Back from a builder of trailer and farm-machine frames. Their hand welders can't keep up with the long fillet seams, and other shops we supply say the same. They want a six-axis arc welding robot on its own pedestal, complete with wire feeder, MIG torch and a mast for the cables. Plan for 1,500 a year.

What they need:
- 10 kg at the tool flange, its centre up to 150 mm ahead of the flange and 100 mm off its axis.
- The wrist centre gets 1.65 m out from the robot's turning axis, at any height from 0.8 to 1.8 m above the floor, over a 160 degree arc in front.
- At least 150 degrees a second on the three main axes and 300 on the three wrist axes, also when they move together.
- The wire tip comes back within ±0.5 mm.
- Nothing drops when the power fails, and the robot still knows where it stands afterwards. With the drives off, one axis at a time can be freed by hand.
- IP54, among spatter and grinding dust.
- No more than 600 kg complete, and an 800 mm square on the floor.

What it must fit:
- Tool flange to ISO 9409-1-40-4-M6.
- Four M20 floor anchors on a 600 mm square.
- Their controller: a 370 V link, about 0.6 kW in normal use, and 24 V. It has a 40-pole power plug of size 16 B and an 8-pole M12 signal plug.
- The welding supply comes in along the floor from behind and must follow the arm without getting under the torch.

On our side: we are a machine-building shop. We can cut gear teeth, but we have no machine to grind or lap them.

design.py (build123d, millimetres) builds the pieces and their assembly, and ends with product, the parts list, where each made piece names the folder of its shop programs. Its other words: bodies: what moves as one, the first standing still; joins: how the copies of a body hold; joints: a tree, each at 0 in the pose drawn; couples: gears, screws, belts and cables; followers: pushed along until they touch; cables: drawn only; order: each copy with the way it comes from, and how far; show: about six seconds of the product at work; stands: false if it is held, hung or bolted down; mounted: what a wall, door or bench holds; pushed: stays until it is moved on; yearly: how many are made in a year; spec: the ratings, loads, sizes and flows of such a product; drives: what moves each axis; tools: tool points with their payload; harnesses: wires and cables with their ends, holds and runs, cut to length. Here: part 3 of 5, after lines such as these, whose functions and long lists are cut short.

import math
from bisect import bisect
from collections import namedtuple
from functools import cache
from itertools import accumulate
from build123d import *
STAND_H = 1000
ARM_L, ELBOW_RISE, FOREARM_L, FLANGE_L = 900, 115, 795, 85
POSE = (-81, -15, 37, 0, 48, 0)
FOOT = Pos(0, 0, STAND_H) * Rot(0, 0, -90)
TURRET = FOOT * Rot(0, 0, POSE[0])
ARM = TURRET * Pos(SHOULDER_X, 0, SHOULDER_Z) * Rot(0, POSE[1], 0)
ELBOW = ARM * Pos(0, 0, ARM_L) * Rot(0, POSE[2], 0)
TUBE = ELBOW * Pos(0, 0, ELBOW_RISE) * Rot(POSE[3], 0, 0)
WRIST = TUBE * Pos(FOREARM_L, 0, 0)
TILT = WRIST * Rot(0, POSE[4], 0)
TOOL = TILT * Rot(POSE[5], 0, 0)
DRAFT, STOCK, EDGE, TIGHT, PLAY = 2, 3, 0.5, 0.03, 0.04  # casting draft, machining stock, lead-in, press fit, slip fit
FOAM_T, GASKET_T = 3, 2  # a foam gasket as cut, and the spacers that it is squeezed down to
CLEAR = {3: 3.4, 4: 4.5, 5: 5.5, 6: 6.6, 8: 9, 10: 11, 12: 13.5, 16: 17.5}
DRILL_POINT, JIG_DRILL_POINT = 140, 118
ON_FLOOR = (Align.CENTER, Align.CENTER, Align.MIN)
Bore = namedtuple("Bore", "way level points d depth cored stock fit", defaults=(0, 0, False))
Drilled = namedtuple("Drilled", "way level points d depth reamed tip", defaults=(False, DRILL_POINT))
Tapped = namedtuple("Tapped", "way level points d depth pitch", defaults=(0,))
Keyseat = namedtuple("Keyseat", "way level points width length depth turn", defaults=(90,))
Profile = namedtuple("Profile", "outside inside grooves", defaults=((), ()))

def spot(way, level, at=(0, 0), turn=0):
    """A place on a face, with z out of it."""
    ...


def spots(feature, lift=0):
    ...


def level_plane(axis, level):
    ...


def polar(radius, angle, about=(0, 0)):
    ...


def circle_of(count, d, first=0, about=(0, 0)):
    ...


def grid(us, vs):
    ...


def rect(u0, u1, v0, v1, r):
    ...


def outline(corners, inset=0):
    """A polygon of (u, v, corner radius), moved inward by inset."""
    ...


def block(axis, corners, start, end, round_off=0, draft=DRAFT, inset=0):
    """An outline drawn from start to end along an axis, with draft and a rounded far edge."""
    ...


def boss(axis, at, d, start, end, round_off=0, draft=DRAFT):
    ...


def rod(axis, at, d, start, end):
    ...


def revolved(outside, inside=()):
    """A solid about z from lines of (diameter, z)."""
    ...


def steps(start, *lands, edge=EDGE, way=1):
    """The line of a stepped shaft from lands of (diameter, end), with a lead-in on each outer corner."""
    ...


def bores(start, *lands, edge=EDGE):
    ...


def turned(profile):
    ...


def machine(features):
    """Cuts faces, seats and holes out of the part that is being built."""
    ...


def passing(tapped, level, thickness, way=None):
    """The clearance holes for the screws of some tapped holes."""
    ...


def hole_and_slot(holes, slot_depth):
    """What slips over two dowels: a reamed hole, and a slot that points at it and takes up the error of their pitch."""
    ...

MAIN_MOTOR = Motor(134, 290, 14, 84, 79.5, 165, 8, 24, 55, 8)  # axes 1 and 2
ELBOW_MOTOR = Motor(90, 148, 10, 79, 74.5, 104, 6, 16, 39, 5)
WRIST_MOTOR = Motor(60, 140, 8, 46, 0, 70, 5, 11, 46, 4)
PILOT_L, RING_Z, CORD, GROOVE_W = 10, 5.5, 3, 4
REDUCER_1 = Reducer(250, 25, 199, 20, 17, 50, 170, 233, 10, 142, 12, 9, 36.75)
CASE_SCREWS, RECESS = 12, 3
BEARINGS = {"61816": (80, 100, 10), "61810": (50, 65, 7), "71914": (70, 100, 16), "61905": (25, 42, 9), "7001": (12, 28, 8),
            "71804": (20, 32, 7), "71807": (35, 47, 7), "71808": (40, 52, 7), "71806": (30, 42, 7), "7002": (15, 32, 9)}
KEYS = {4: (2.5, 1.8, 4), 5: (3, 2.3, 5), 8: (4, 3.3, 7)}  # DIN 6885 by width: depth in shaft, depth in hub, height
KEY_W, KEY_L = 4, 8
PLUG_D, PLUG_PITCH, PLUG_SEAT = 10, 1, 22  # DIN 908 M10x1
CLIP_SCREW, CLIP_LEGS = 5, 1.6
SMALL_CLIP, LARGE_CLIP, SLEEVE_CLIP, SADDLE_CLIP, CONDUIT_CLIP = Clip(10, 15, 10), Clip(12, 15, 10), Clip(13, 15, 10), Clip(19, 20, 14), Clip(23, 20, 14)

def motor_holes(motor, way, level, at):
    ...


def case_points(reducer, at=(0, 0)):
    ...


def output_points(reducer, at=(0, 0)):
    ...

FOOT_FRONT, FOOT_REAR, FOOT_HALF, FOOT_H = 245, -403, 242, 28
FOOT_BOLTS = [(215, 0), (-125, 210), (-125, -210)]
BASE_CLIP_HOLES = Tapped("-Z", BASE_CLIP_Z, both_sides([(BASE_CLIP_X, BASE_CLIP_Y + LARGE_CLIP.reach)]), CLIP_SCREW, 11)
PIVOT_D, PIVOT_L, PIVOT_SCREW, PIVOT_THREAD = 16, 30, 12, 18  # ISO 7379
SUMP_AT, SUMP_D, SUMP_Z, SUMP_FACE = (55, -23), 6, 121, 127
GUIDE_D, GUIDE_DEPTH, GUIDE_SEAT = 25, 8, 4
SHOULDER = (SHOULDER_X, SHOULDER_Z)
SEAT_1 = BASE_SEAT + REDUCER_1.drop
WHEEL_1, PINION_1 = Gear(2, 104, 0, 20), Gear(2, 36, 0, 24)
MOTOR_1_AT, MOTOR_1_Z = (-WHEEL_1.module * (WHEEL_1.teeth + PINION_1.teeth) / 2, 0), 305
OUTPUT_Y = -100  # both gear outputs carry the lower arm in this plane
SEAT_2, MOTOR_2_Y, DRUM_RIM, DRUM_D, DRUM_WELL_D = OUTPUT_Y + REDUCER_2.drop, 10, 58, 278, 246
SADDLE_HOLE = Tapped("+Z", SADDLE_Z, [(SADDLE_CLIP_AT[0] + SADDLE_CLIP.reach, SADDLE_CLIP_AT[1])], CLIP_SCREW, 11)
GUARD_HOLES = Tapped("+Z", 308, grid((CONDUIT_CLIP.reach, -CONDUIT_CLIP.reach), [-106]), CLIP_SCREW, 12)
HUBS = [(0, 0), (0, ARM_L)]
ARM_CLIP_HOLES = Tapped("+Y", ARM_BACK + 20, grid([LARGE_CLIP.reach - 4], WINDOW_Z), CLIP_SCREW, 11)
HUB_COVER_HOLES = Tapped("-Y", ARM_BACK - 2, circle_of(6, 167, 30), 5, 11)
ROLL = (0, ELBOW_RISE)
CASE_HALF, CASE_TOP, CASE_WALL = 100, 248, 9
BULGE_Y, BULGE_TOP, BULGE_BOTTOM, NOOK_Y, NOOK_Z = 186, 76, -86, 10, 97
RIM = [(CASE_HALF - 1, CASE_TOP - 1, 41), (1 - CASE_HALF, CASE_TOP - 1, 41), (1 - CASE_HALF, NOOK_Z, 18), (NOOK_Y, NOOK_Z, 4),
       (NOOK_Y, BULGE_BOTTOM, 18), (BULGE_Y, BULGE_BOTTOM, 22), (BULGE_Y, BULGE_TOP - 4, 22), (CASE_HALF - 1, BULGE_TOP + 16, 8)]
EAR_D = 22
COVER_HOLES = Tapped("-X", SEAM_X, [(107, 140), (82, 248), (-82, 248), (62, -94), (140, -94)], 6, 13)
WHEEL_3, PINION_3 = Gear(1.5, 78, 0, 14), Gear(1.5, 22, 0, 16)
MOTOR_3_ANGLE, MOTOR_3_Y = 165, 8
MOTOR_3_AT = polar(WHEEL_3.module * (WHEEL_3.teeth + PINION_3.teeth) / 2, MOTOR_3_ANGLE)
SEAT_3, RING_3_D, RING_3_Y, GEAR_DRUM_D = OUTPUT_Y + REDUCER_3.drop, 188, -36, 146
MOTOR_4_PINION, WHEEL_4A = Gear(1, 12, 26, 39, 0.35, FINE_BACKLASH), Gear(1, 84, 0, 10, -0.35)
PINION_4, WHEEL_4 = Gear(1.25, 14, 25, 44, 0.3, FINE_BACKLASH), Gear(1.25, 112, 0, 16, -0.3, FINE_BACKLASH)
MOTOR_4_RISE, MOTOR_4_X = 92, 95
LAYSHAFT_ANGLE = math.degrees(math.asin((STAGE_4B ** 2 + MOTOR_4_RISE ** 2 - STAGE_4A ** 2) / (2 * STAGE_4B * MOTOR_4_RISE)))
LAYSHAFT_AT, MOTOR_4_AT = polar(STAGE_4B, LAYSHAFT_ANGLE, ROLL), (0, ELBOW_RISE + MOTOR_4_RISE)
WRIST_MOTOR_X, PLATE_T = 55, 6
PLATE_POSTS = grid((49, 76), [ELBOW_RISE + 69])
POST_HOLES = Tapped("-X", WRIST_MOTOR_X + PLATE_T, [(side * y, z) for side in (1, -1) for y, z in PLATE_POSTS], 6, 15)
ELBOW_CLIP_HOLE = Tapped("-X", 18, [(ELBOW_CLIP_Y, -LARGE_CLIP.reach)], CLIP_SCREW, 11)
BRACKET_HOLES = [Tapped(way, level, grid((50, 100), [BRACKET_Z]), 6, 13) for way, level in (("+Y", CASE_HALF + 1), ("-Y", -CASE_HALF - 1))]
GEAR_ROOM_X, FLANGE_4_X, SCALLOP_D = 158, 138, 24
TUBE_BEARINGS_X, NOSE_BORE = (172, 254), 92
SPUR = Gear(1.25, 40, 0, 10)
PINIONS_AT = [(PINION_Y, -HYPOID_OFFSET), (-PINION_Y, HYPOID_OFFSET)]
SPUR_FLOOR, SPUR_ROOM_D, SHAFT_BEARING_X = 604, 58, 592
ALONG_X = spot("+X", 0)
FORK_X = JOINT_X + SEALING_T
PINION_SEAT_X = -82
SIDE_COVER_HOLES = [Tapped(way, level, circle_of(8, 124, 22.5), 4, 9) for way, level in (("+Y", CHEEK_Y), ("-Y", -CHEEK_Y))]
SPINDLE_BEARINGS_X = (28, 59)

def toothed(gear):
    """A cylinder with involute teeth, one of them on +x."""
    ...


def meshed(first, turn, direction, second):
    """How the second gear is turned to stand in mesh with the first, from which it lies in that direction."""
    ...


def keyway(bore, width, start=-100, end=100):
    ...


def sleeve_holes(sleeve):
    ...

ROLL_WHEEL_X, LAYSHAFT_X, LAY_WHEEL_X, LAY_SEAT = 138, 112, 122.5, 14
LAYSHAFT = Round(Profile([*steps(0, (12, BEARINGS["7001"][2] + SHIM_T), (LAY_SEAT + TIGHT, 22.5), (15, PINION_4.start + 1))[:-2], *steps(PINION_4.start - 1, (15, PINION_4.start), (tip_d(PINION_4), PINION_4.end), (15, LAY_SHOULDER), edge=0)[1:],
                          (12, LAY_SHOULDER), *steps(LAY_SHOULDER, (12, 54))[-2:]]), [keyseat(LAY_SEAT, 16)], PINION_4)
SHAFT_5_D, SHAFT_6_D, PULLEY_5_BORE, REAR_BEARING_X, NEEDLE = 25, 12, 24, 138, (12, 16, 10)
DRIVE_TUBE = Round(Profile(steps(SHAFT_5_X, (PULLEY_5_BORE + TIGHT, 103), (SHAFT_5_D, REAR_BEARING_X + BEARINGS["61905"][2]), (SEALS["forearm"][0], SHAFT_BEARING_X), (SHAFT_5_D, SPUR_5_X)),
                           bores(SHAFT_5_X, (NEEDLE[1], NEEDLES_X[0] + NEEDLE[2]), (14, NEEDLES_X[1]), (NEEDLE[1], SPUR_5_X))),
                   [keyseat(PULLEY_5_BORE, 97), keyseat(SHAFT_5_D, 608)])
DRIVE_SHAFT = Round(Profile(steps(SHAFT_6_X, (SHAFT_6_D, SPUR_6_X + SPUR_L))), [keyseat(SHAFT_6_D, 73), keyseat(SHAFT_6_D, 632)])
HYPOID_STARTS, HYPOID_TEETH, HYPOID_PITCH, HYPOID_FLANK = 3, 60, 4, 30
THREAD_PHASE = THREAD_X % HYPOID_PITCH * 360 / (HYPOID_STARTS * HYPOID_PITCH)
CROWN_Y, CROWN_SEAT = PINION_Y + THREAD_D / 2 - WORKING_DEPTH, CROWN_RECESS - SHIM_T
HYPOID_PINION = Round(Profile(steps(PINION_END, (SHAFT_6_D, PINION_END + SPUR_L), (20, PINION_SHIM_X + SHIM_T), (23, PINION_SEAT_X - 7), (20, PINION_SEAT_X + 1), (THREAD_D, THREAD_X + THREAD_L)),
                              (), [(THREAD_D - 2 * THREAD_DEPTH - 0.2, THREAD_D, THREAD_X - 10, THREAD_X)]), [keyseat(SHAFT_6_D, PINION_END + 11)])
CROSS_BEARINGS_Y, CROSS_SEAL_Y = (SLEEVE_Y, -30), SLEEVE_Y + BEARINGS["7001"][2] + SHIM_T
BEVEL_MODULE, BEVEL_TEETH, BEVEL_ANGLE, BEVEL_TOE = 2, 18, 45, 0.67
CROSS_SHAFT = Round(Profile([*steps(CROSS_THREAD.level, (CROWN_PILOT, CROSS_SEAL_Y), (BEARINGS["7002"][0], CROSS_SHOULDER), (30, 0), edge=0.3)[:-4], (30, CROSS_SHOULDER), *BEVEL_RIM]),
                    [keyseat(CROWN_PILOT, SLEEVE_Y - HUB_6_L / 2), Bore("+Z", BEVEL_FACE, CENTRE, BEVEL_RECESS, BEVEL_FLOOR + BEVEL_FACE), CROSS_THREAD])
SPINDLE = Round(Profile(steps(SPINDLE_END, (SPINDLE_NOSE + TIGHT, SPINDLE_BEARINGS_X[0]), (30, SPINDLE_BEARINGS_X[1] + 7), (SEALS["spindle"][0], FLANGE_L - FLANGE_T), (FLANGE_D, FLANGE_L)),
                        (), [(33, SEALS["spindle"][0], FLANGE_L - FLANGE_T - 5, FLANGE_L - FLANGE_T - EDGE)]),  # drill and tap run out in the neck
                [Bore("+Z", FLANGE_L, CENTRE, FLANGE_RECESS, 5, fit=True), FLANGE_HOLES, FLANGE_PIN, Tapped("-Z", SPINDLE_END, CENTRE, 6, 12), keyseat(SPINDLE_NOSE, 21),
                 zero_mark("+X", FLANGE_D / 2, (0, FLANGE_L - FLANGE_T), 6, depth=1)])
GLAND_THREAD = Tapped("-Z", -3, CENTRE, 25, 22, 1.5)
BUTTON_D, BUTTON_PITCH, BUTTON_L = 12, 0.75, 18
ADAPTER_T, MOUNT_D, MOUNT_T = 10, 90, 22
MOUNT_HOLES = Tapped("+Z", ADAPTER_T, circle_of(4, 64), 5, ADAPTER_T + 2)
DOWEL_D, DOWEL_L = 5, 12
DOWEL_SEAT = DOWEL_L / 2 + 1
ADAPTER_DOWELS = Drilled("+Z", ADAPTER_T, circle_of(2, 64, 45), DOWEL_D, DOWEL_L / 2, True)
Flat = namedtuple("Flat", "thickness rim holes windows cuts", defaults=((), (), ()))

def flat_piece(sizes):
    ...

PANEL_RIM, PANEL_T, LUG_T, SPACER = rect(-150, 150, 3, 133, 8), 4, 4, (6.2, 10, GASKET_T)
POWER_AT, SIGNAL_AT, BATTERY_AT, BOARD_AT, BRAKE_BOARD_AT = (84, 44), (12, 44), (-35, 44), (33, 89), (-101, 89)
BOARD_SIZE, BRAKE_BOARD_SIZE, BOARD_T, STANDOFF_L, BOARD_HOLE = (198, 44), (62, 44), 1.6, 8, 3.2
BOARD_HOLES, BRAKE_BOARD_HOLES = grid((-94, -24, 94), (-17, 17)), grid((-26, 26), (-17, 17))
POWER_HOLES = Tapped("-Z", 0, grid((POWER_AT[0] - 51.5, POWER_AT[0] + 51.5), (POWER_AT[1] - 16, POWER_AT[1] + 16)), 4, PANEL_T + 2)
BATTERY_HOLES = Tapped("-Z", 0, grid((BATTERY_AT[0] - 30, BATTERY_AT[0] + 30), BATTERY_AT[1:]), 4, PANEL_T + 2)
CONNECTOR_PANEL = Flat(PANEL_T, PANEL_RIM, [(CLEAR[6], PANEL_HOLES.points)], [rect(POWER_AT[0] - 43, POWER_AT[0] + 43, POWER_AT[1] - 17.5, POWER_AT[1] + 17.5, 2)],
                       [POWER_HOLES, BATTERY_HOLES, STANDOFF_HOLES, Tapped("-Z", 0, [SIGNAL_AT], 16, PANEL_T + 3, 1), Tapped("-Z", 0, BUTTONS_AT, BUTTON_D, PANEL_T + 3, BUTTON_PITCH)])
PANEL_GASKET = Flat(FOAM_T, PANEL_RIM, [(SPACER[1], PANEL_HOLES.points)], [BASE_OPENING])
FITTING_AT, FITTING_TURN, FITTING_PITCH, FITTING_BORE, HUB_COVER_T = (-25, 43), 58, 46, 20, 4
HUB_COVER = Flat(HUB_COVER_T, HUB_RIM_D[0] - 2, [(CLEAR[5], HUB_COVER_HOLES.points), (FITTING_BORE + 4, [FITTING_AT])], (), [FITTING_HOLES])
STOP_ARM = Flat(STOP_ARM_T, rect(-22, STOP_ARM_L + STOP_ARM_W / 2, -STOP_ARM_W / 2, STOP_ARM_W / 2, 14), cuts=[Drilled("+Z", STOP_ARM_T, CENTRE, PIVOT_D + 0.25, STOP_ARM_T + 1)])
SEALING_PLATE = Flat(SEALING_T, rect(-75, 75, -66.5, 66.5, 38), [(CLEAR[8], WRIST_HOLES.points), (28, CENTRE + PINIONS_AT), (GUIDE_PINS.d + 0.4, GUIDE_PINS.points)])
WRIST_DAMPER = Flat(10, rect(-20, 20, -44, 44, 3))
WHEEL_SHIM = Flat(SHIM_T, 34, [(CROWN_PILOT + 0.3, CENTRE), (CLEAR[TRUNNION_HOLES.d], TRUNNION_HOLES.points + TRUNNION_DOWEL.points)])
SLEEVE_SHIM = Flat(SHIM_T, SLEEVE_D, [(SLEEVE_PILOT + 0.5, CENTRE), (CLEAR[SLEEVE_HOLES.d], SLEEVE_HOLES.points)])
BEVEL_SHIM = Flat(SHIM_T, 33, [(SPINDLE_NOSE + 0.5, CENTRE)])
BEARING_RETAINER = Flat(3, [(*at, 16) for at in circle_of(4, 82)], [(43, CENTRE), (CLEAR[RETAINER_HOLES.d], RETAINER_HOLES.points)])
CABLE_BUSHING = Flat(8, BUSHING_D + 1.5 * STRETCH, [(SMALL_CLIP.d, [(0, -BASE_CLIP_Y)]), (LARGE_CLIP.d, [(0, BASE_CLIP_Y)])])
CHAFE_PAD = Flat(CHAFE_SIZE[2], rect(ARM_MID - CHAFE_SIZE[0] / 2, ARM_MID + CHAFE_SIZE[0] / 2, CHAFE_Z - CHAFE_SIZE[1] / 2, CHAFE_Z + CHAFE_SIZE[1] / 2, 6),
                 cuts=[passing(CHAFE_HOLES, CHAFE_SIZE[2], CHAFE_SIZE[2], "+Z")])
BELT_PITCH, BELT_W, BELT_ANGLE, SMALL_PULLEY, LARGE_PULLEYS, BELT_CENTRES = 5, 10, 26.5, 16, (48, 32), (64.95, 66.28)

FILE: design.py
BELT_X, PULLEY_FACE, PULLEY_FLANGE = (95.5, 75.5), 12, 1.5
WRIST_MOTOR_AT = polar(BELT_CENTRES[0], BELT_ANGLE, ROLL)
# The large holes let the plate slide to tighten the belt.
MOTOR_PLATE = Flat(PLATE_T, [(27, 112, 3), (88, 112, 3), (88, 195, 4), (38, 195, 4), (38, 175, 3), (27, 175, 3)],
                   [(WRIST_MOTOR.pilot + 0.5, [WRIST_MOTOR_AT]), (10, PLATE_POSTS)], (), [motor_holes(WRIST_MOTOR, "-Z", 0, WRIST_MOTOR_AT)._replace(depth=PLATE_T + 2)])
TOOL_PLATE_X, TOOL_PLATE_T, BAR_Z, BAR_SIDE, CLAMP_X, TORCH_Z = FLANGE_L + ADAPTER_T + MOUNT_T, 20, 148, 30, 392, 200
BAR_POINTS, BAR_PINS = (circle_of(2, 22, first, (0, BAR_Z)) for first in (45, 135))
SENSOR_POINTS, SENSOR_PINS, MOUNT_POINTS, MOUNT_PINS = [(56, 26), (44, 62)], [(56, 6), (56, 66)], circle_of(4, 36, 45), [(34, 14), (-14, 34)]
PLATE_DOWELS = [seat for way, level, pins in (("-Z", 0, MOUNT_PINS), ("+Z", TOOL_PLATE_T, BAR_PINS), ("+Z", TOOL_PLATE_T, SENSOR_PINS))
                for seat in hole_and_slot(Drilled(way, level, pins, DOWEL_D, TOOL_PLATE_T + 1, True), DOWEL_SEAT)]
TOOL_PLATE = Flat(TOOL_PLATE_T, [(-24, -22, 8), (24, -22, 8), (70, -8, 6), (70, 76, 6), (22, 90, 10), (18, BAR_Z + 18, 4), (-18, BAR_Z + 18, 4), (-24, 30, 20)],
                  cuts=[*(Drilled("+Z", TOOL_PLATE_T, points, CLEAR[d], TOOL_PLATE_T + 1) for d, points in ((5, SENSOR_POINTS + MOUNT_POINTS), (6, BAR_POINTS))), *PLATE_DOWELS])


def make_connector_panel():
    return flat_piece(CONNECTOR_PANEL)


def make_panel_gasket():
    return flat_piece(PANEL_GASKET)


def make_hub_cover():
    return flat_piece(HUB_COVER)


def make_stop_arm():
    return flat_piece(STOP_ARM)


def make_sealing_plate():
    return flat_piece(SEALING_PLATE)


def make_wrist_damper():
    return flat_piece(WRIST_DAMPER)


def make_cable_bushing():
    return flat_piece(CABLE_BUSHING)


def make_sleeve_shim():
    return flat_piece(SLEEVE_SHIM)


def make_bevel_shim():
    return flat_piece(BEVEL_SHIM)


def make_bearing_retainer():
    return flat_piece(BEARING_RETAINER)


@cache
def make_wheel_shim():
    return flat_piece(WHEEL_SHIM)


def make_chafe_pad():
    return flat_piece(CHAFE_PAD)


@cache
def make_motor_plate():
    return flat_piece(MOTOR_PLATE)


def make_tool_plate():
    return flat_piece(TOOL_PLATE)


def bare_board(sizes, holes):
    return flat_piece(Flat(BOARD_T, rect(*(side * size / 2 for size in sizes for side in (-1, 1)), 0), [(BOARD_HOLE, holes)]))


def make_measurement_board():
    return bare_board(BOARD_SIZE, BOARD_HOLES)


def make_brake_board():
    return bare_board(BRAKE_BOARD_SIZE, BRAKE_BOARD_HOLES)


def make_cover_gasket():
    with BuildPart() as part:
        with BuildSketch():
            add(outline(RIM))
            with Locations(*COVER_HOLES.points):
                Circle(EAR_D / 2)
                Circle(SPACER[1] / 2, mode=Mode.SUBTRACT)
            add([outline(RIM, CASE_WALL - 2), outline(rect(0, 2 * NOOK_Y, -31, 70, 0))], mode=Mode.SUBTRACT)
        extrude(amount=FOAM_T)
    return part.part


# A channel along x: its web lies on z = 0 to thickness and its flanges rise to +z.
Channel = namedtuple("Channel", "thickness start end half height web_holes flange_holes")
BRACKET_TOP, ROD_X, ROD_D, FEEDER_FEET = 264, 108, 10, grid((-105, 15), (-50, 50))
# The rod stands in a bar that carries its moment out to the bracket's flanges. A cross pin keeps it from turning, and a set screw takes up its play.
ROD_FOOT = (40, 190, 20)
ROD_FOOT_HOLES = Tapped("-Z", BRACKET_TOP, grid((ROD_X - 12, ROD_X + 12), (-86, 86)), 6, 12)
ROD_PIN_HOLE = Drilled("+X", ROD_X + ROD_FOOT[0] / 2, [(0, BRACKET_TOP + 6)], 4, ROD_FOOT[0] + 1)
ROD_SCREW_HOLE = Tapped("+X", ROD_PIN_HOLE.level, [(0, BRACKET_TOP + 14)], 6, 18.5)
ROD_FOOT_CUTS = [Drilled("-Z", BRACKET_TOP, [(ROD_X, 0)], ROD_D, ROD_FOOT[2] + 1, True), ROD_FOOT_HOLES, ROD_PIN_HOLE, ROD_SCREW_HOLE]
FEEDER_BRACKET = Channel(3, -125, ROD_PIN_HOLE.level, BRACKET_HOLES[0].level + 3, 96, [(CLEAR[6], FEEDER_FEET + ROD_FOOT_HOLES.points)],
                         [(CLEAR[6], [(x, BRACKET_TOP - z) for x, z in BRACKET_HOLES[0].points])])
# The bracket under the guard's end turns the conduit back and up, to the standing end of its loop round axis 2.
LOOP_T, LOOP_X, LOOP_W, LOOP_BACK, LOOP_H = 5, -70, 50, -336, 184
LOOP_BEND_Y, LOOP_SIDES = LOOP_BACK + 2 * LOOP_T, (LOOP_X - LOOP_W / 2, LOOP_X + LOOP_W / 2)
LOOP_FOOT = [(LOOP_SIDES[1], -312, 12), (32, -236, 12), (32, -188, 6), (-32, -188, 6), (LOOP_SIDES[0], -266, 20)]
LOOP_HOLES = Tapped("+Z", LOOP_T, [(-17, -200), (17, -226)], CLIP_SCREW, LOOP_T + 2)
LOOP_CLIP_HOLES = [LOOP_HOLES._replace(points=[(LOOP_X, -288)]), LOOP_HOLES._replace(way="-Y", level=LOOP_BACK, points=[(LOOP_X, LOOP_H - 32)])]
CABLE_GUARD = Channel(3, 95, 236, 34, 22, [(CLEAR[CLIP_SCREW], [(-y, x) for x, y in GUARD_HOLES.points + LOOP_HOLES.points])], [])


def channel(sizes):
    t, half, height = sizes.thickness, sizes.half, sizes.height
    side = [(half, 0, 2 * t), (half, height, 0), (half - t, height, 0), (half - t, t, t)]
    with BuildPart() as part:
        add(block("X", side + [(-y, z, r) for y, z, r in side[::-1]], sizes.start, sizes.end, draft=0))
        machine([Drilled("+Z", t, points, d, t + 1) for d, points in sizes.web_holes])
        machine([Drilled("+Y", half, points, d, 2 * half + 1) for d, points in sizes.flange_holes])
    return part.part


def make_feeder_bracket():
    return channel(FEEDER_BRACKET)


def make_cable_guard():
    return channel(CABLE_GUARD)


def loop_foot(end):
    return Flat(LOOP_T, LOOP_FOOT + [(x, end, 0) for x in LOOP_SIDES])


def make_loop_bracket():
    t, inside = LOOP_T, LOOP_BACK + LOOP_T
    upright = [(LOOP_BEND_Y + 2, 0, 0), (LOOP_BACK, 0, 2 * t), (LOOP_BACK, LOOP_H, 0), (inside, LOOP_H, 0), (inside, t, t), (LOOP_BEND_Y + 2, t, 0)]
    with BuildPart() as part:
        add([flat_piece(loop_foot(LOOP_BEND_Y)), block("X", upright, *LOOP_SIDES, draft=0)])
        machine([LOOP_HOLES, *LOOP_CLIP_HOLES])
    return part.part


def make_rod_foot():
    with BuildPart() as part:
        with Locations((ROD_X, 0, BRACKET_TOP)):
            Box(*ROD_FOOT, align=ON_FLOOR)
        machine(ROD_FOOT_CUTS)
    return part.part


ROD_LINE, ROD_BEND = [(ROD_X, BRACKET_TOP), (ROD_X, 300), (182, 597), (512, 561), (524, 510)], 25


def make_cable_rod():
    with BuildPart() as part:
        with BuildLine(Plane.XZ) as path:
            FilletPolyline(*ROD_LINE, radius=ROD_BEND)
        with BuildSketch(Plane((ROD_X, 0, ROD_LINE[0][1]))):
            Circle(ROD_D / 2)
        sweep(path=path.line)
        machine([ROD_PIN_HOLE])
    return part.part


# ---------------------------------------------------------------- torch holder
BAR_X = TOOL_PLATE_X + TOOL_PLATE_T
BAR_HOLES = [Tapped("-X", BAR_X, BAR_POINTS, 6, 17), Tapped("+X", CLAMP_X, BAR_POINTS, 6, 17)]
BAR_DOWELS = [Drilled(holes.way, holes.level, BAR_PINS, DOWEL_D, DOWEL_L / 2, True, JIG_DRILL_POINT) for holes in BAR_HOLES]
CLAMP_L, CLAMP_HALF, CLAMP_CORNER, CLAMP_Z, TORCH_SEAT = 32, 16, 3, (BAR_Z - 16, TORCH_Z + 24), 22
CLAMP_SCREW = Tapped("-Y", -CLAMP_HALF, [(CLAMP_X + CLAMP_L / 2, TORCH_Z + 18)], 6, CLAMP_HALF + 1)
CLAMP_CUTS = [Bore("+X", CLAMP_X + CLAMP_L, [(0, TORCH_Z)], TORCH_SEAT, CLAMP_L + 0.5, fit=True), passing(BAR_HOLES[1], CLAMP_X + CLAMP_L, CLAMP_L),
              *hole_and_slot(Drilled("-X", CLAMP_X, BAR_PINS, DOWEL_D, CLAMP_L + 1, True), DOWEL_SEAT),
              CLAMP_SCREW, passing(CLAMP_SCREW, CLAMP_HALF, CLAMP_HALF - 1.5, "+Y"), Keyseat("+Z", CLAMP_Z[1], [(CLAMP_X + CLAMP_L / 2, 0)], 3, CLAMP_L + 8, 14.5, 0)]


def make_torch_bar():
    with BuildPart() as part:
        with BuildSketch(level_plane("X", BAR_X)):
            with Locations((0, BAR_Z)):
                Rectangle(BAR_SIDE, BAR_SIDE)
        extrude(amount=CLAMP_X - BAR_X)
        machine(BAR_HOLES + BAR_DOWELS)
    return part.part


def make_torch_clamp():
    with BuildPart() as part:
        add(block("X", rect(-CLAMP_HALF, CLAMP_HALF, *CLAMP_Z, CLAMP_CORNER), CLAMP_X, CLAMP_X + CLAMP_L, draft=0))
        machine(CLAMP_CUTS)
    return part.part


# ---------------------------------------------------------------- pedestal and mast
STAND_W, FLOOR_T, TOP_T, ANCHOR_PITCH, VENT_D = 500, 20, 25, 600, 5
Hollow = namedtuple("Hollow", "side across wall length")
LEG = Hollow(100, 100, 5, STAND_H - FLOOR_T - TOP_T)
RAIL = Hollow(100, 100, 5, STAND_W - 2 * LEG.side)
LEG_OFFSET, RAIL_Z = (STAND_W - LEG.side) / 2, (90, 560, STAND_H - TOP_T - RAIL.side / 2)
FLOOR_PLATE = Flat(FLOOR_T, rect(-340, 340, -340, 340, 15), [(22, grid(*[(-ANCHOR_PITCH / 2, ANCHOR_PITCH / 2)] * 2))], [rect(-130, 130, -130, 130, 20)])
FOOT_HOLES = Tapped("+Z", TOP_T, FOOT_BOLTS, 16, TOP_T + 4)

TOP_PLATE = Flat(TOP_T, rect(*[side * STAND_W / 2 for side in (-1, 1, -1, 1)], 8), (), (), [FOOT_HOLES, Drilled("+Z", TOP_T, FOOT_BOLTS[1:], GUIDE_D, GUIDE_SEAT, True, JIG_DRILL_POINT)])
MAST = Pos(205, -228, STAND_H) * Rot(0, 0, 32)
OUTRIGGER, POST, JIB, JIB_DROP = Hollow(60, 60, 4, 400), Hollow(30, 30, 3, 1575), Hollow(30, 30, 3, 295), Hollow(30, 30, 3, 35)
POST_X, BRACE_FOOT, BRACE_LEAN, JIB_TURN, JIB_PIN_D, JIB_PIN_L, JIB_GAP = 378, 111, 23, -77, 23, 80, 10
JIB_PIN_SHIFT = (POST.side - JIB_PIN_D) / 2 - POST.wall  # the pin is welded into a corner of the tube
BRACE_W, BRACE_MITRE = 40, 60  # the weld fills the wedge that is left
BRACE = POST._replace(side=BRACE_W, length=(POST_X - POST.side / 2 - BRACE_FOOT) / math.sin(math.radians(BRACE_LEAN))
                      - BRACE_W / 2 * (1 / math.tan(math.radians(BRACE_LEAN)) - math.tan(math.radians(BRACE_MITRE))))


def vent(sizes):
    return Drilled("+X", sizes.side / 2, [(0, sizes.length / 2)], VENT_D, sizes.wall + 1)


def hollow(sizes, over=0):
    """A length of tube along z; one that is welded shut at both ends has a vent."""
    with BuildPart() as part:
        with BuildSketch(Plane.XY.offset(-over)):
            RectangleRounded(sizes.side, sizes.across, 1.5 * sizes.wall)
            RectangleRounded(sizes.side - 2 * sizes.wall, sizes.across - 2 * sizes.wall, 0.5 * sizes.wall, mode=Mode.SUBTRACT)
        extrude(amount=sizes.length + 2 * over)
        if sizes in (LEG, RAIL, BRACE):
            machine([vent(sizes)])
    return part.part


def make_floor_plate():
    return flat_piece(FLOOR_PLATE)


def make_top_plate():
    return flat_piece(TOP_PLATE)


@cache
def make_leg():
    return hollow(LEG)


@cache
def make_rail():
    return hollow(RAIL)


def make_outrigger():
    return hollow(OUTRIGGER)


def make_mast_post():
    return hollow(POST)


def make_mast_brace():
    with BuildPart() as part:
        add(hollow(BRACE, 2 * BRACE.side))
        split(bisect_by=Plane(Rot(0, -BRACE_LEAN, 0)))
        split(bisect_by=Plane(Pos(0, 0, BRACE.length) * Rot(0, BRACE_MITRE, 0)), keep=Keep.BOTTOM)
    return part.part


def make_jib():
    return hollow(JIB)


def make_jib_drop():
    return hollow(JIB_DROP)


def make_jib_pin():
    with BuildPart() as part:
        Cylinder(JIB_PIN_D / 2, JIB_PIN_L, align=ON_FLOOR)
    return part.part


# ---------------------------------------------------------------- bought: reducers and motors
RUN = 0.06  # play on the diameter between the parts of a unit


def ribbed(d, rib, end, play=0):
    return [(d + play, rib - play / 2), (d + 8 + play, rib + 8 + play / 2), (d + play, end)]


def make_reducer_case(r):
    front = -r.flange - r.nose
    with BuildPart() as part:
        add(revolved(steps(front, (r.spigot, -r.flange), (r.d - PLAY, 0), (r.spigot - PLAY, r.back), edge=1), steps(front, *ribbed(r.output, -r.flange, r.back, RUN), edge=0)))
        machine([Drilled("+Z", 0, case_points(r), CLEAR[r.case_screw], r.flange + 1)])
    return part.part


def make_reducer_output(r, sleeve=None):
    seat = sleeve.seat if sleeve else INPUT_GEAR_D
    hole = [(sleeve.tube + 4.5, 3 - r.drop), (sleeve.tube, INPUT_FOOT - 0.5)] if sleeve else [(0, INPUT_FOOT - 0.5)]
    with BuildPart() as part:
        add(revolved(steps(-r.drop, (r.output - PLAY, RECESS - r.drop), *ribbed(r.output, -r.flange, r.back)),
                     steps(-r.drop, *hole, *ribbed(seat, 0, r.back, RUN), edge=0)))
        machine([output_holes(r)])
        if r is REDUCER_1:
            machine([Drilled("-Z", -r.drop, [SUMP_AT], SUMP_D, r.drop + r.back)])
    return part.part


def output_holes(r):
    return Tapped("-Z", -r.drop, output_points(r), r.output_screw, 2 * r.output_screw + 2)


INPUT_GEAR_D, INPUT_FOOT, INPUT_GEAR_END = 40, -6, 42


def make_reducer_centre_gear(s):
    with BuildPart() as part:
        add(revolved(steps(INPUT_FOOT, *ribbed(s.seat, 0, s.face - 10), (s.flange, s.face), (s.seat - TIGHT, s.shoulder), (s.journal, s.end)), bores(INPUT_FOOT, (s.tube + 3, s.end))))
        machine([sleeve_holes(s)])
    return part.part


def make_reducer_input_gear():
    floor = MOTOR_2_Y - MAIN_MOTOR.reach - SEAT_2 - 1
    with BuildPart() as part:
        add(revolved(steps(INPUT_FOOT, *ribbed(INPUT_GEAR_D, 0, INPUT_GEAR_END)), bores(INPUT_FOOT, (0, floor), (MAIN_MOTOR.shaft, INPUT_GEAR_END))))
        add(keyway(MAIN_MOTOR.shaft, MAIN_MOTOR.key, floor), mode=Mode.SUBTRACT)
    return part.part


# Inside a motor, as shares of its length: where the rotor, the brake and the resolver begin and end.
CORE_SPAN, BRAKE_SPAN, RESOLVER_SPAN, CAP_SPAN = (0.1, 0.55), (0.62, 0.76), (0.83, 0.93), 0.78
SOCKET_PITCH, SOCKET_RISE, BOX_RISE = 26, 4, 10
LID_T, SEAM_W, HATCH, HATCH_SCREWS, HEAD = 8, 1.2, (84, 44), (66, 28), (8, 3)  # the main motors' end lid and side hatch, and a screw's head
ROUND_SOCKETS = (24, 18)  # across the collars of an M17 and an M12 socket
SOCKETS = {"power": (14.2, 10, 9), "resolver": (16.3, 7.3, 6)}  # Mini-Fit 2x3 and Micro-Fit 2x5


def motor_ports(m):
    """Where the power and the resolver cable meet a motor, with z out of it."""
    if m is MAIN_MOTOR:
        return [spot("+X", m.side / 2 + BOX_RISE + SOCKET_RISE, (side * SOCKET_PITCH / 2, m.length - 32)) for side in (1, -1)]
    if m is ELBOW_MOTOR:
        return [spot("-Y", -22, (m.side / 2 + 8, m.length - z), 90) for z in (16, 38)]
    return [spot("+Z", m.length, (0, y)) for y in (10, -10)]


def seam(axis, corners, start, end):
    """The groove that runs round a cover, just inside its outline."""
    return block(axis, corners, start, end, draft=0, inset=-SEAM_W / 2) - block(axis, corners, start, end, draft=0, inset=SEAM_W)


def screw_heads(way, level, points):
    head = boss("Z", (0, 0), HEAD[0], -1, HEAD[1], 1.5) - rod("Z", (0, 0), HEAD[0] / 2, 1, HEAD[1])
    return [spot(way, level, at) * head for at in points]


@cache
def make_motor_stator(m):
    half, screws, cap = m.side / 2, circle_of(4, m.pcd, 45), CAP_SPAN * m.length
    with BuildPart() as part:
        for start, end, inset, corner in ((0, m.flange, 0, 3), (m.flange, cap, 1.5, 0.2 * m.side), (cap, m.length, 0, 0.09 * m.side)):
            with BuildSketch(Plane.XY.offset(start)) as shape:
                Rectangle(m.side - 2 * inset, m.side - 2 * inset)
                chamfer(shape.vertices(), corner)
                if start:
                    with PolarLocations(m.pcd / 2 + m.screw, 4, 45):
                        SlotCenterToCenter(2 * m.screw, 1.8 * m.screw, mode=Mode.SUBTRACT)
                if inset and m is MAIN_MOTOR:  # flutes of the extruded housing
                    with PolarLocations(half - inset, 4):
                        with GridLocations(0, 22, 1, 3):
                            Rectangle(3, 5, mode=Mode.SUBTRACT)
            extrude(amount=end - start)
        add(turned(Profile(steps(-PILOT_L, (m.pilot - PLAY, 1)), (), [(m.groove, m.pilot, -RING_Z - GROOVE_W / 2, GROOVE_W / 2 - RING_Z)] * bool(m.groove))))
        if m is MAIN_MOTOR:
            add(seam("Z", rect(-half, half, -half, half, 0), m.length - LID_T, m.length - LID_T + SEAM_W), mode=Mode.SUBTRACT)
            add(block("X", rect(-32, 32, m.length - 55, m.length - 9, 8), half - 1, half + BOX_RISE, 3, draft=12))
            add([port * rod("Z", (0, 0), d, -SOCKET_RISE, 0) for port, d in zip(motor_ports(m), ROUND_SOCKETS)])
            (w, h), (u, v), middle = HATCH, HATCH_SCREWS, (cap + m.length - LID_T) / 2
            add(block("X", rect(-w / 2, w / 2, middle - h / 2, middle + h / 2, 4), 1 - half, -half - 1.5, draft=0))
            add(screw_heads("-X", -half - 1.5, grid((-u / 2, u / 2), (middle - v / 2, middle + v / 2))))
        else:
            if m is ELBOW_MOTOR:
                add(block("X", rect(-22, 10, m.length - 50, m.length - 4, 3), half - 2, half + 16, draft=0))
            for port, (w, h, depth) in zip(motor_ports(m), SOCKETS.values()):
                with BuildSketch(Plane(port)):
                    Rectangle(w, h)
                extrude(amount=-depth, mode=Mode.SUBTRACT)
        journal = m.shaft + 4 + RUN
        add(revolved(steps(-PILOT_L, (journal, CORE_SPAN[0] * m.length - RUN), (half + 1, CORE_SPAN[1] * m.length + RUN), (journal, BRAKE_SPAN[0] * m.length),
                           (0.7 * m.side, BRAKE_SPAN[1] * m.length), (journal, RESOLVER_SPAN[0] * m.length), (0.6 * m.side, RESOLVER_SPAN[1] * m.length), edge=0)), mode=Mode.SUBTRACT)
        machine([Drilled("+Z", m.flange, screws, CLEAR[m.screw], m.flange + 1)])
    return part.part


@cache
def make_motor_rotor(m):
    with BuildPart() as part:
        add(revolved(steps(-m.reach, (m.shaft, -PILOT_L - 1), (m.shaft + 4, CORE_SPAN[0] * m.length), (m.side / 2, CORE_SPAN[1] * m.length), (m.shaft + 4, RESOLVER_SPAN[1] * m.length - 1))))
        if m.key:
            in_shaft, _, height = KEYS[m.key]
            add(block("Z", rect(0, m.shaft / 2 - in_shaft + height, -m.key / 2, m.key / 2, 0), 2 - m.reach, -PILOT_L - 3, draft=0))
        else:
            pinion = MOTOR_4_PINION._replace(start=-MOTOR_4_PINION.end, end=-MOTOR_4_PINION.start)
            add(rod("Z", (0, 0), m.shaft + 2, pinion.start, pinion.end) - toothed(pinion), mode=Mode.SUBTRACT)
    return part.part


def motor_ring(m, share, span):
    start, end = (s * m.length for s in span)
    return revolved(steps(start, (share * m.side, end)), bores(start, (m.shaft + 4.5, end)))


@cache
def make_motor_brake(m):
    return motor_ring(m, 0.7, BRAKE_SPAN)


@cache
def make_motor_resolver(m):
    return motor_ring(m, 0.6, RESOLVER_SPAN)


# ---------------------------------------------------------------- bought: bearings, seals, belts
def across(size, share):
    bore, outside, _ = BEARINGS[size]
    return bore + share * (outside - bore)


@cache
def make_outer_ring(size):
    _, outside, w = BEARINGS[size]
    return revolved(steps(0, (outside, w), edge=0.3), steps(0, (across(size, 0.7), 0.3 * w), (across(size, 0.2) + PLAY, 0.7 * w), (across(size, 0.7), w), edge=0))


@cache
def make_inner_ring(size):
    bore, _, w = BEARINGS[size]
    return revolved(steps(0, (across(size, 0.3), 0.3 * w - PLAY / 2), (across(size, 0.2), 0.7 * w + PLAY / 2), (across(size, 0.3), w), edge=0), bores(0, (bore, w), edge=0.3))


@cache
def make_ring(bore, outside, width, start=0):
    return revolved(steps(start, (outside, start + width), edge=0), steps(start, (bore, start + width), edge=0))


@cache
def make_seal(bore, outside, w):
    """A lip seal, open toward +z."""
    def d(share):
        return bore + share * (outside - bore)
    with BuildPart() as part:
        with BuildSketch(Plane.XZ):
            Polygon(*[(d(a) / 2, b * w) for a, b in ((0.2, 0), (1, 0), (1, 0.9), (0.93, 1), (0.75, 1), (0.75, 0.3), (0.35, 0.3), (0.35, 0.9), (0.15, 0.9), (0, 0.7))], align=None)
        revolve()
    return part.part


def make_v_ring(r):
    h = r.drop - r.flange - r.nose - RECESS
    return revolved([(r.output + 8, 0), (r.output + 8, 0.45 * h), (r.output + 4, 0.5 * h), (r.output + 14, 0.85 * h), (r.output + 13, h)], [(r.output, 0), (r.output, 0.65 * h)])


@cache
def make_o_ring(bore, cord):
    with BuildPart() as part:
        Torus((bore + cord) / 2, cord / 2)
    return part.part


@cache
def make_sealing_cap(d, h):
    return revolved(steps(0, (d, h), edge=0.8), steps(0, (0, 2), (d - 5, h), edge=0))


FITTING_FLANGE, FITTING_BEND, FITTING_SOCKET, GLAND_H, GLAND_SEAL = 6, 35, 16, 27, 10
FITTING_MOUTH = spot("+X", FITTING_BEND, (0, FITTING_FLANGE + FITTING_BEND))


def make_conduit_fitting():
    """A flanged quarter bend on z = 0, whose socket opens toward +x."""
    with BuildPart() as part:
        with BuildSketch():
            RectangleRounded(34, FITTING_PITCH + 14, 10)
            Circle(FITTING_BORE / 2, mode=Mode.SUBTRACT)
            with PolarLocations(FITTING_PITCH / 2, 2, 90):
                Circle(CLEAR[CLIP_SCREW] / 2, mode=Mode.SUBTRACT)
        extrude(amount=FITTING_FLANGE)
        with BuildSketch(Plane.XY.offset(FITTING_FLANGE)):
            Circle(FITTING_BORE / 2 + 3)
            Circle(FITTING_BORE / 2, mode=Mode.SUBTRACT)
        revolve(axis=Axis((FITTING_BEND, 0, FITTING_FLANGE), (0, 1, 0)), revolution_arc=90)
        add(FITTING_MOUTH * revolved(steps(0, (CONDUIT_CLIP.d + 7, FITTING_SOCKET), edge=1), bores(0, (CONDUIT_CLIP.d, FITTING_SOCKET), edge=0)))
    return part.part


def make_elbow_gland():
    with BuildPart() as part:
        add([revolved(steps(-10, (GLAND_THREAD.d, GLAND_H), edge=1)), hex_socket(30, 6, 6), hex_socket(30, GLAND_H - 4, 12)])
        add(revolved(steps(-10, (20, GLAND_H - GLAND_SEAL), (SLEEVE_CLIP.d, GLAND_H), edge=0)), mode=Mode.SUBTRACT)
    return part.part


def pulley_d(teeth):
    return teeth * BELT_PITCH / math.pi - 0.84


@cache
def make_pulley(teeth, bore, hub):
    """A flanged pulley, with the middle of its teeth at z = 0 and its hub below."""
    d, half = pulley_d(teeth), PULLEY_FACE / 2
    with BuildPart() as part:
        add(revolved(steps(-half - PULLEY_FLANGE - hub, (bore + 9, -half - PULLEY_FLANGE), (d + 5, -half), (d, half), (d + 5, half + PULLEY_FLANGE), edge=0),
                     bores(-half - PULLEY_FLANGE - hub, (bore, half + PULLEY_FLANGE))))
        with BuildSketch():
            with PolarLocations(d / 2, teeth):
                Polygon((0.3, -1.7), (0.3, 1.7), (-1.95, 0.9), (-1.95, -0.9), align=None)
        extrude(amount=half, both=True, mode=Mode.SUBTRACT)
        add(keyway(bore, KEY_W), mode=Mode.SUBTRACT)
    return part.part


def make_belt(k):
    large, small, centres = pulley_d(LARGE_PULLEYS[k]) / 2, pulley_d(SMALL_PULLEY) / 2, BELT_CENTRES[k]
    wrap = math.degrees(math.acos((large - small) / centres))
    with BuildPart() as part:
        with BuildSketch():
            for lift, mode in ((1, Mode.ADD), (0, Mode.SUBTRACT)):
                with BuildLine():
                    a = CenterArc((0, 0), large + lift, wrap, 360 - 2 * wrap)
                    b = CenterArc((centres, 0), small + lift, -wrap, 2 * wrap)
                    Line(a @ 1, b @ 0)
                    Line(b @ 1, a @ 0)
                make_face(mode=mode)
        extrude(amount=BELT_W / 2, both=True)
    return part.part


# ---------------------------------------------------------------- bought: fasteners
CAP_HEADS = {3: (5.5, 2.5), 4: (7, 3), 5: (8.5, 4), 6: (10, 5), 8: (13, 6), 10: (16, 8), 12: (18, 10), 16: (24, 14)}  # diameter, key
LOW_HEADS = {("ISO7380", 4): (7.6, 2.2, 2.5), ("ISO7380", 5): (9.5, 2.75, 3), ("ISO7380", 6): (10.5, 3.3, 4),
             ("ISO7045", 3): (5.6, 2.4, 2), ("ISO7045", 4): (8, 3.1, 2.5), ("ISO7045", 6): (12, 4.6, 4)}  # diameter, height, recess
# Cap screws are class 12.9. All but the earth screw and those of the plastic cover go in with threadlocker,
# which also seals the through holes; it is no piece
SCREWS = {"Foot screw": "ISO4762 M16x55", "Case 1 screw": "ISO4762 M10x40", "Case 2 screw": "ISO4762 M10x40", "Case 3 screw": "ISO4762 M8x35",
          "Output 1 screw": "ISO4762 M12x40", "Output 2 screw": "ISO4762 M12x45", "Output 3 screw": "ISO4762 M8x40", "Wheel 1 screw": "ISO4762 M6x30",
          "Wheel 3 screw": "ISO4762 M5x20", "Main motor screw": "ISO4762 M8x25", "Elbow motor screw": "ISO4762 M6x20", "Roll motor screw": "ISO4762 M5x16",
          "Wrist motor screw": "ISO4762 M5x14", "Stop pin screw": "ISO4762 M12x130", "Gear case screw": "ISO4762 M6x30", "Roll wheel screw": "ISO4762 M6x30",
          "Plate screw": "ISO4762 M6x20", "Cover screw": "ISO7045 M6x16", "Panel screw": "ISO7045 M6x16", "Hub cover screw": "ISO7380 M5x12",
          "Chafe pad screw": "ISO7380 M5x20", "Clip screw": "ISO4762 M5x10", "Guard screw": "ISO4762 M5x12", "Wrist screw": "ISO4762 M8x35", "Keeper screw": "ISO7045 M4x6",
          "Trunnion screw": "ISO4762 M5x40", "Hub screw": "ISO4762 M5x12", "Sleeve screw": "ISO4762 M4x10", "Side cover screw": "ISO7380 M4x10",
          "Cap screw": "ISO4762 M4x20", "Spindle screw": "ISO7380 M6x12", "Socket screw": "ISO4762 M4x8", "Board screw": "ISO7045 M3x6",
          "Bracket screw": "ISO7380 M6x12", "Feeder screw": "ISO7380 M6x12", "Adapter screw": "ISO4762 M6x12", "Mount screw": "ISO4762 M5x25",
          "Tool plate screw": "ISO4762 M5x30", "Bar screw": "ISO4762 M6x35", "Clamp foot screw": "ISO4762 M6x45", "Clamp screw": "ISO4762 M6x30",
          "Retainer screw": "ISO4762 M4x10", "Earth screw": "ISO4762 M5x10"}


def hex_socket(size, top, depth):
    with BuildPart() as part:
        with BuildSketch(Plane.XY.offset(top)):
            RegularPolygon(size / 2, 6, major_radius=False)
        extrude(amount=-depth)
    return part.part


@cache
def make_screw(name):
    standard, size = SCREWS[name].split(" M")
    d, length = map(int, size.split("x"))
    if standard == "ISO4762":
        (head, key), height = CAP_HEADS[d], d
        crown = [(head, 0.9 * d), (0.9 * head, d)]
    else:
        head, height, key = LOW_HEADS[standard, d]
        crown = [(head, (0.15 if standard == "ISO7380" else 0.45) * height), (0.8 * head, 0.72 * height), (0.55 * head, height)]
    with BuildPart() as part:
        add(revolved([(d - 1, -length), (d, 0.5 - length), (d, 0), (head, 0), *crown]))
        add(hex_socket(key, height, 0.55 * height), mode=Mode.SUBTRACT)
    return part.part


@cache
def make_oil_plug():
    with BuildPart() as part:
        add(revolved(steps(-8, (PLUG_D, 0), (14, 3))))
        add(hex_socket(5, 3, 5), mode=Mode.SUBTRACT)
    return part.part


def make_shoulder_screw():
    with BuildPart() as part:
        add(revolved(steps(-PIVOT_THREAD, (PIVOT_SCREW, 0), (PIVOT_D - TIGHT, PIVOT_L), (24, PIVOT_L + 11), edge=0.2)))
        add(hex_socket(8, PIVOT_L + 11, 6), mode=Mode.SUBTRACT)
    return part.part


@cache
def make_dowel(d, length):
    return revolved(steps(0, (d, length)))


@cache
def make_key():
    with BuildPart() as part:
        with BuildSketch():
            SlotOverall(KEY_L, KEY_W, rotation=90)
        extrude(amount=KEYS[KEY_W][2])
    return part.part


ROD_SCREW_L = 16


def make_set_screw():
    with BuildPart() as part:
        add(revolved(steps(-ROD_SCREW_L, (ROD_SCREW_HOLE.d, 0))))
        add(hex_socket(3, 0, 3.5), mode=Mode.SUBTRACT)
    return part.part


@cache
def make_standoff():
    with BuildPart() as part:
        add([hex_socket(5.5, STANDOFF_L, STANDOFF_L), rod("Z", (0, 0), 3, 0, -PANEL_T)])
        add(rod("Z", (0, 0), 3, 2, STANDOFF_L), mode=Mode.SUBTRACT)
    return part.part


@cache
def make_p_clip(sizes):
    """The screw stands at the origin, and the loop lies toward -x."""
    loop = (-sizes.reach, sizes.rise)
    with BuildPart() as part:
        add(block("Z", rect(-sizes.reach, 6, -6, 6, 2), 0, CLIP_LEGS, draft=0))
        add(rod("Y", loop, 2 * sizes.rise - 0.4, -7, 7))
        add([rod("Y", loop, sizes.d, -7, 7), rod("Z", (0, 0), 5.3, 0, CLIP_LEGS)], mode=Mode.SUBTRACT)
    return part.part


def make_tie_mount():
    with BuildPart() as part:
        add([block("Z", rect(-9.5, 9.5, -9.5, 9.5, 2), 0, 1.5, draft=0), block("Z", rect(-6, 6, -3, 3, 1), 0, 5, draft=0)])
        add(block("Z", rect(-3, 3, -4, 4, 0), 1.5, 3.6, draft=0), mode=Mode.SUBTRACT)
    return part.part


# ---------------------------------------------------------------- bought: sockets, battery and welding equipment
MODULES, MODULE_DEPTH, EARTH_TERMINAL = [(8, 8.5, 35.2), (8, -8.5, 18.4), (-28, -8.5, 10)], 24, (-31, 9)


def make_power_socket():
    with BuildPart() as part:
        add([block("Z", rect(-56.5, 56.5, -21.7, 21.7, 4), 0, -LUG_T, draft=0), block("Z", rect(-46.5, 46.5, -21.5, 21.5, 5), -LUG_T, -29), block("Z", rect(-38, 38, -17, 17, 2), 0, MODULE_DEPTH, draft=0)])
        add(block("Z", rect(-42, 42, -17, 17, 3), -29, -10, draft=0), mode=Mode.SUBTRACT)
        with Locations((0, 0, -20)):
            with GridLocations(6.5, 6.5, 10, 4):
                Cylinder(0.8, 10, align=ON_FLOOR)
        for u, v, width in MODULES:
            add(block("Z", rect(u - width / 2, u + width / 2, v - 5, v + 5, 0), MODULE_DEPTH - 9, MODULE_DEPTH, draft=0), mode=Mode.SUBTRACT)
        machine([Drilled("+Z", 0, [(u - POWER_AT[0], v - POWER_AT[1]) for u, v in POWER_HOLES.points], CLEAR[4], 5)])
    return part.part


def make_signal_socket():
    return revolved(steps(-16, (12, -4), (20, 0), (16, 12)), steps(-16, (8.5, -7), (0, 12), edge=0))


@cache
def make_brake_button():
    return revolved(steps(-6, (9, -4), (14, -2), (BUTTON_D, 10), (10, BUTTON_L)))


def make_battery():
    with BuildPart() as part:
        add([block("Z", rect(-35, 35, -7, 7, 4), 0, LUG_T, draft=0), block("Z", rect(-25.5, 25.5, -16, 16, 4), 0, 18, 3)])
        machine([Drilled("+Z", LUG_T, [(u - BATTERY_AT[0], 0) for u, _ in BATTERY_HOLES.points], CLEAR[4], 6)])
    return part.part


FEEDER_X, FEEDER_HALF, FEEDER_Z, OUTLET_AT, OUTLET_X, INLET_X = (-180, 28), 70, (282, 462), (10, 352), 100, -215
SIDE_PLUG_AT = (-5, 428)
FEEDER_HOLES = Tapped("-Z", BRACKET_TOP, FEEDER_FEET, 6, 12)


def make_wire_feeder():
    with BuildPart() as part:
        add(block("X", rect(-FEEDER_HALF, FEEDER_HALF, *FEEDER_Z, 6), *FEEDER_X, draft=0))
        add([rod("Z", at, 24, BRACKET_TOP, FEEDER_Z[0]) for at in FEEDER_FEET])
        add(block("Z", rect(FEEDER_X[0] - 25, FEEDER_X[1], -FEEDER_HALF, FEEDER_HALF, 6), BRACKET_TOP + 4, BRACKET_TOP + 10, draft=0))
        add(rod("X", (0, OUTLET_AT[1]), 40, FEEDER_X[0], INLET_X))
        add(block("X", rect(-FEEDER_HALF, FEEDER_HALF, *FEEDER_Z, 10), FEEDER_X[1], FEEDER_X[1] + 18, 5, draft=10))
        add(spot("+X", 0, OUTLET_AT) * revolved(steps(FEEDER_X[1], (54, OUTLET_X - 24), (42, OUTLET_X), edge=2)))
        add([boss("X", (y, 418), 26, FEEDER_X[1], FEEDER_X[1] + 34, 2) for y in (-30, 30)])
        add(spot("+Y", FEEDER_HALF, SIDE_PLUG_AT) * revolved(steps(-2, (42, 8), (26, 22), edge=2)))
        add(seam("X", rect(-FEEDER_HALF, FEEDER_HALF, *FEEDER_Z, 6), FEEDER_X[1] - 2 * SEAM_W, FEEDER_X[1]), mode=Mode.SUBTRACT)
        machine([FEEDER_HOLES])
    return part.part


def make_breakaway_mount():
    with BuildPart() as part:
        add(revolved(steps(0, (MOUNT_D, MOUNT_T), edge=2)))
        machine([passing(MOUNT_HOLES, MOUNT_T, MOUNT_T), Bore("+Z", MOUNT_T, MOUNT_HOLES.points, 10, 6), MOUNT_THREADS, MOUNT_DOWELS,
                 ADAPTER_DOWELS._replace(way="-Z", level=0)])
    return part.part


MOUNT_THREADS, SENSOR_THREADS = Tapped("+Z", MOUNT_T, MOUNT_POINTS, 5, 12), Tapped("-X", BAR_X, SENSOR_POINTS, 5, 12)
MOUNT_DOWELS, SENSOR_DOWELS = ADAPTER_DOWELS._replace(level=MOUNT_T, points=MOUNT_PINS), BAR_DOWELS[0]._replace(points=SENSOR_PINS)
SENSOR, SENSOR_L = rect(30, 70, -8, 76, 4), 98
TORCH_D, TORCH_BACK, NECK_D, NECK_ANGLE, NECK_L = 36, 205, 13, 19, 142
NECK_START = Pos(CLAMP_X + CLAMP_L + 14, 0, TORCH_Z) * Rot(0, 90 + NECK_ANGLE, 0)


def make_seam_sensor():
    with BuildPart() as part:
        add(block("X", SENSOR, BAR_X, BAR_X + SENSOR_L, 2, draft=0))
        add(block("X", rect(38, 62, 4, 64, 4), BAR_X + SENSOR_L - 2, BAR_X + SENSOR_L, draft=0), mode=Mode.SUBTRACT)
        machine([SENSOR_THREADS, SENSOR_DOWELS])
    return part.part


def make_torch_body():
    return revolved(steps(TORCH_BACK, (TORCH_D - 3, TORCH_BACK + 30), (TORCH_D, CLAMP_X), (TORCH_SEAT - PLAY, CLAMP_X + CLAMP_L + 4), edge=1.5))


def make_torch_neck():
    start, knee, cone = Vector(CLAMP_X + CLAMP_L + 4, 0, TORCH_Z), NECK_START.position, NECK_L - 62
    with BuildPart() as part:
        with BuildLine() as path:
            FilletPolyline(start, knee, (NECK_START * Pos(0, 0, cone + 1)).position, radius=40)
        with BuildSketch(Plane(start, z_dir=(1, 0, 0))):
            Circle(NECK_D / 2)
        sweep(path=path.line)
        add(NECK_START * revolved([(NECK_D + 3, cone), (NECK_D + 3, NECK_L - 20), (NECK_D - 1, NECK_L)], [(0, cone), (0, NECK_L), (4, NECK_L), (6, NECK_L - 15), (10, NECK_L - 15), (10, NECK_L)]))
    return part.part


# ---------------------------------------------------------------- places
def along(frame, x=0, at=(0, 0), turn=0):
    return frame * spot("+X", x, at, turn)


def over(place, z=0):
    """The place at z, upside down."""
    return place * spot("-Z", z)


def on(frame, *features, lift=0):
    return [frame * place for feature in features for place in spots(feature, lift)]


def keys_of(frame, shaft):
    return on(frame, *(cut for cut in shaft.cuts if isinstance(cut, Keyseat) and cut.width == KEY_W), lift=-KEYS[KEY_W][0] - TIGHT)


PANEL = along(FOOT, FOOT_REAR - GASKET_T - PANEL_T)
BOARD, BRAKE_BOARD = (PANEL * Pos(*at, PANEL_T + STANDOFF_L) for at in (BOARD_AT, BRAKE_BOARD_AT))
POST_TOP = MAST * Pos(POST_X, 0, OUTRIGGER.side + POST.length)
JIB_ROOT, DROP_X = POST_TOP * Pos(0, 0, JIB_GAP) * Rot(0, 0, JIB_TURN), JIB.length - JIB.side
GUARD = TURRET * Pos(0, 0, GUARD_HOLES.level) * Rot(0, 0, -90)
LOOP = TURRET * Pos(0, 0, GUARD_HOLES.level - LOOP_T)
HUB_MOUTH = ARM * spot("-Y", HUB_COVER_HOLES.level)
FITTING, GLAND = HUB_MOUTH * spot("+Z", HUB_COVER_T, FITTING_AT, FITTING_TURN), ARM * spot("-Y", OUTPUT_Y + GLAND_THREAD.level, HUBS[1])

CASE_1, CASE_2, CASE_3 = TURRET * spot("+Z", SEAT_1), TURRET * spot("+Y", SEAT_2, SHOULDER), ELBOW * spot("+Y", SEAT_3)
OUTPUT_1, OUTPUT_2, OUTPUT_3 = FOOT * spot("+Z", SEAT_1), ARM * spot("+Y", SEAT_2), ARM * spot("+Y", SEAT_3, HUBS[1])
LAYSHAFT_TURN = meshed(WHEEL_4, POSE[3], LAYSHAFT_ANGLE, PINION_4)
LAY = along(ELBOW, LAYSHAFT_X, LAYSHAFT_AT, LAYSHAFT_TURN)
BELT_ANGLES = (BELT_ANGLE, 180 - BELT_ANGLE)
STATORS = [TURRET * spot("+Z", MOTOR_1_Z, MOTOR_1_AT, 90), TURRET * spot("+Y", MOTOR_2_Y, SHOULDER, 180),
           ELBOW * spot("+Y", MOTOR_3_Y, MOTOR_3_AT), ELBOW * spot("-X", MOTOR_4_X, MOTOR_4_AT),
           *(ELBOW * spot("-X", WRIST_MOTOR_X, polar(centres, angle, ROLL)) for centres, angle in zip(BELT_CENTRES, BELT_ANGLES))]
MOTOR_4_ANGLE = math.degrees(math.atan2(MOTOR_4_AT[1] - LAYSHAFT_AT[1], MOTOR_4_AT[0] - LAYSHAFT_AT[0]))
ROTOR_TURNS = [meshed(WHEEL_1, 0, 180, PINION_1) - 90, 180, meshed(WHEEL_3, 0, -MOTOR_3_ANGLE, PINION_3), -meshed(WHEEL_4A, LAYSHAFT_TURN, MOTOR_4_ANGLE, MOTOR_4_PINION), 0, 0]
ROTORS = [place * Rot(0, 0, turn) for place, turn in zip(STATORS, ROTOR_TURNS)]
MOTOR_PLATES = [along(ELBOW, WRIST_MOTOR_X), ELBOW * Pos(POST_HOLES.level, *polar(BELT_CENTRES[1] - BELT_CENTRES[0], BELT_ANGLES[1])) * Rot(0, 0, 180) * ALONG_X]

# The cross shaft stands a tooth and a half back, and each pinion as its wheel asks.
CROSS_TURN = POSE[4] - 1.5 * 360 / BEVEL_TEETH
WHEEL_5, WHEEL_6, CROSS = TILT * spot("-Y", CROWN_Y), WRIST * spot("+Y", -CROWN_Y, turn=CROSS_TURN), WRIST * spot("+Y", 0, turn=CROSS_TURN)
PINION_TURNS = [THREAD_PHASE, 180 + THREAD_PHASE - CROSS_TURN * HYPOID_TEETH / HYPOID_STARTS]
PINIONS = [along(WRIST, 0, at, turn) for at, turn in zip(PINIONS_AT, PINION_TURNS)]
SHAFT_5, SHAFT_6 = (along(TUBE, turn=meshed(SPUR, turn, math.degrees(math.atan2(-z, -y)), SPUR)) for (y, z), turn in zip(PINIONS_AT, PINION_TURNS))
KEYED_SHAFTS = [(LAY, LAYSHAFT), (SHAFT_5, DRIVE_TUBE), (SHAFT_6, DRIVE_SHAFT), *((place, HYPOID_PINION) for place in PINIONS), (CROSS, CROSS_SHAFT), (along(TOOL), SPINDLE)]
KEY_PLACES = [place for shaft in KEYED_SHAFTS for place in keys_of(*shaft)]
SIDE_COVERS = [WRIST * spot(holes.way, holes.level) for holes in SIDE_COVER_HOLES]
TUBE_BEARINGS = [along(TUBE, x) for x in TUBE_BEARINGS_X]
LAY_BEARINGS = [LAY, LAY * Pos(0, 0, GEAR_ROOM_X - LAYSHAFT_X)]
SHAFT_BEARINGS = [along(TUBE, x) for x in (REAR_BEARING_X, SHAFT_BEARING_X)]

PINION_BEARINGS = [place * Pos(0, 0, x) for place in PINIONS for x in (FORK_X, PINION_SEAT_X - BEARINGS["71804"][2])]
CROSS_BEARINGS = [CROSS * Pos(0, 0, y) for y in CROSS_BEARINGS_Y]
SPINDLE_BEARINGS = [along(TILT, x) for x in SPINDLE_BEARINGS_X]
CLIPS = [*(place * Rot(0, 0, turn) for place, turn in zip(on(FOOT, BASE_CLIP_HOLES), (-90, 90))), *on(TURRET, SADDLE_HOLE),
         on(TURRET, GUARD_HOLES, lift=CABLE_GUARD.thickness)[0], *(place * Rot(0, 0, turn) for place, turn in zip(on(LOOP, *LOOP_CLIP_HOLES), (90, -90))),
         *on(ARM, ARM_CLIP_HOLES), on(ELBOW, ELBOW_CLIP_HOLE)[0] * Rot(0, 0, 90)]
CLIP_PLACES = {"Small cable clip": (SMALL_CLIP, CLIPS[1:2]), "Large cable clip": (LARGE_CLIP, CLIPS[:1] + CLIPS[8:]), "Sleeve clip": (SLEEVE_CLIP, CLIPS[6:8]),
               "Saddle clip": (SADDLE_CLIP, CLIPS[2:3]), "Conduit clip": (CONDUIT_CLIP, CLIPS[3:6])}
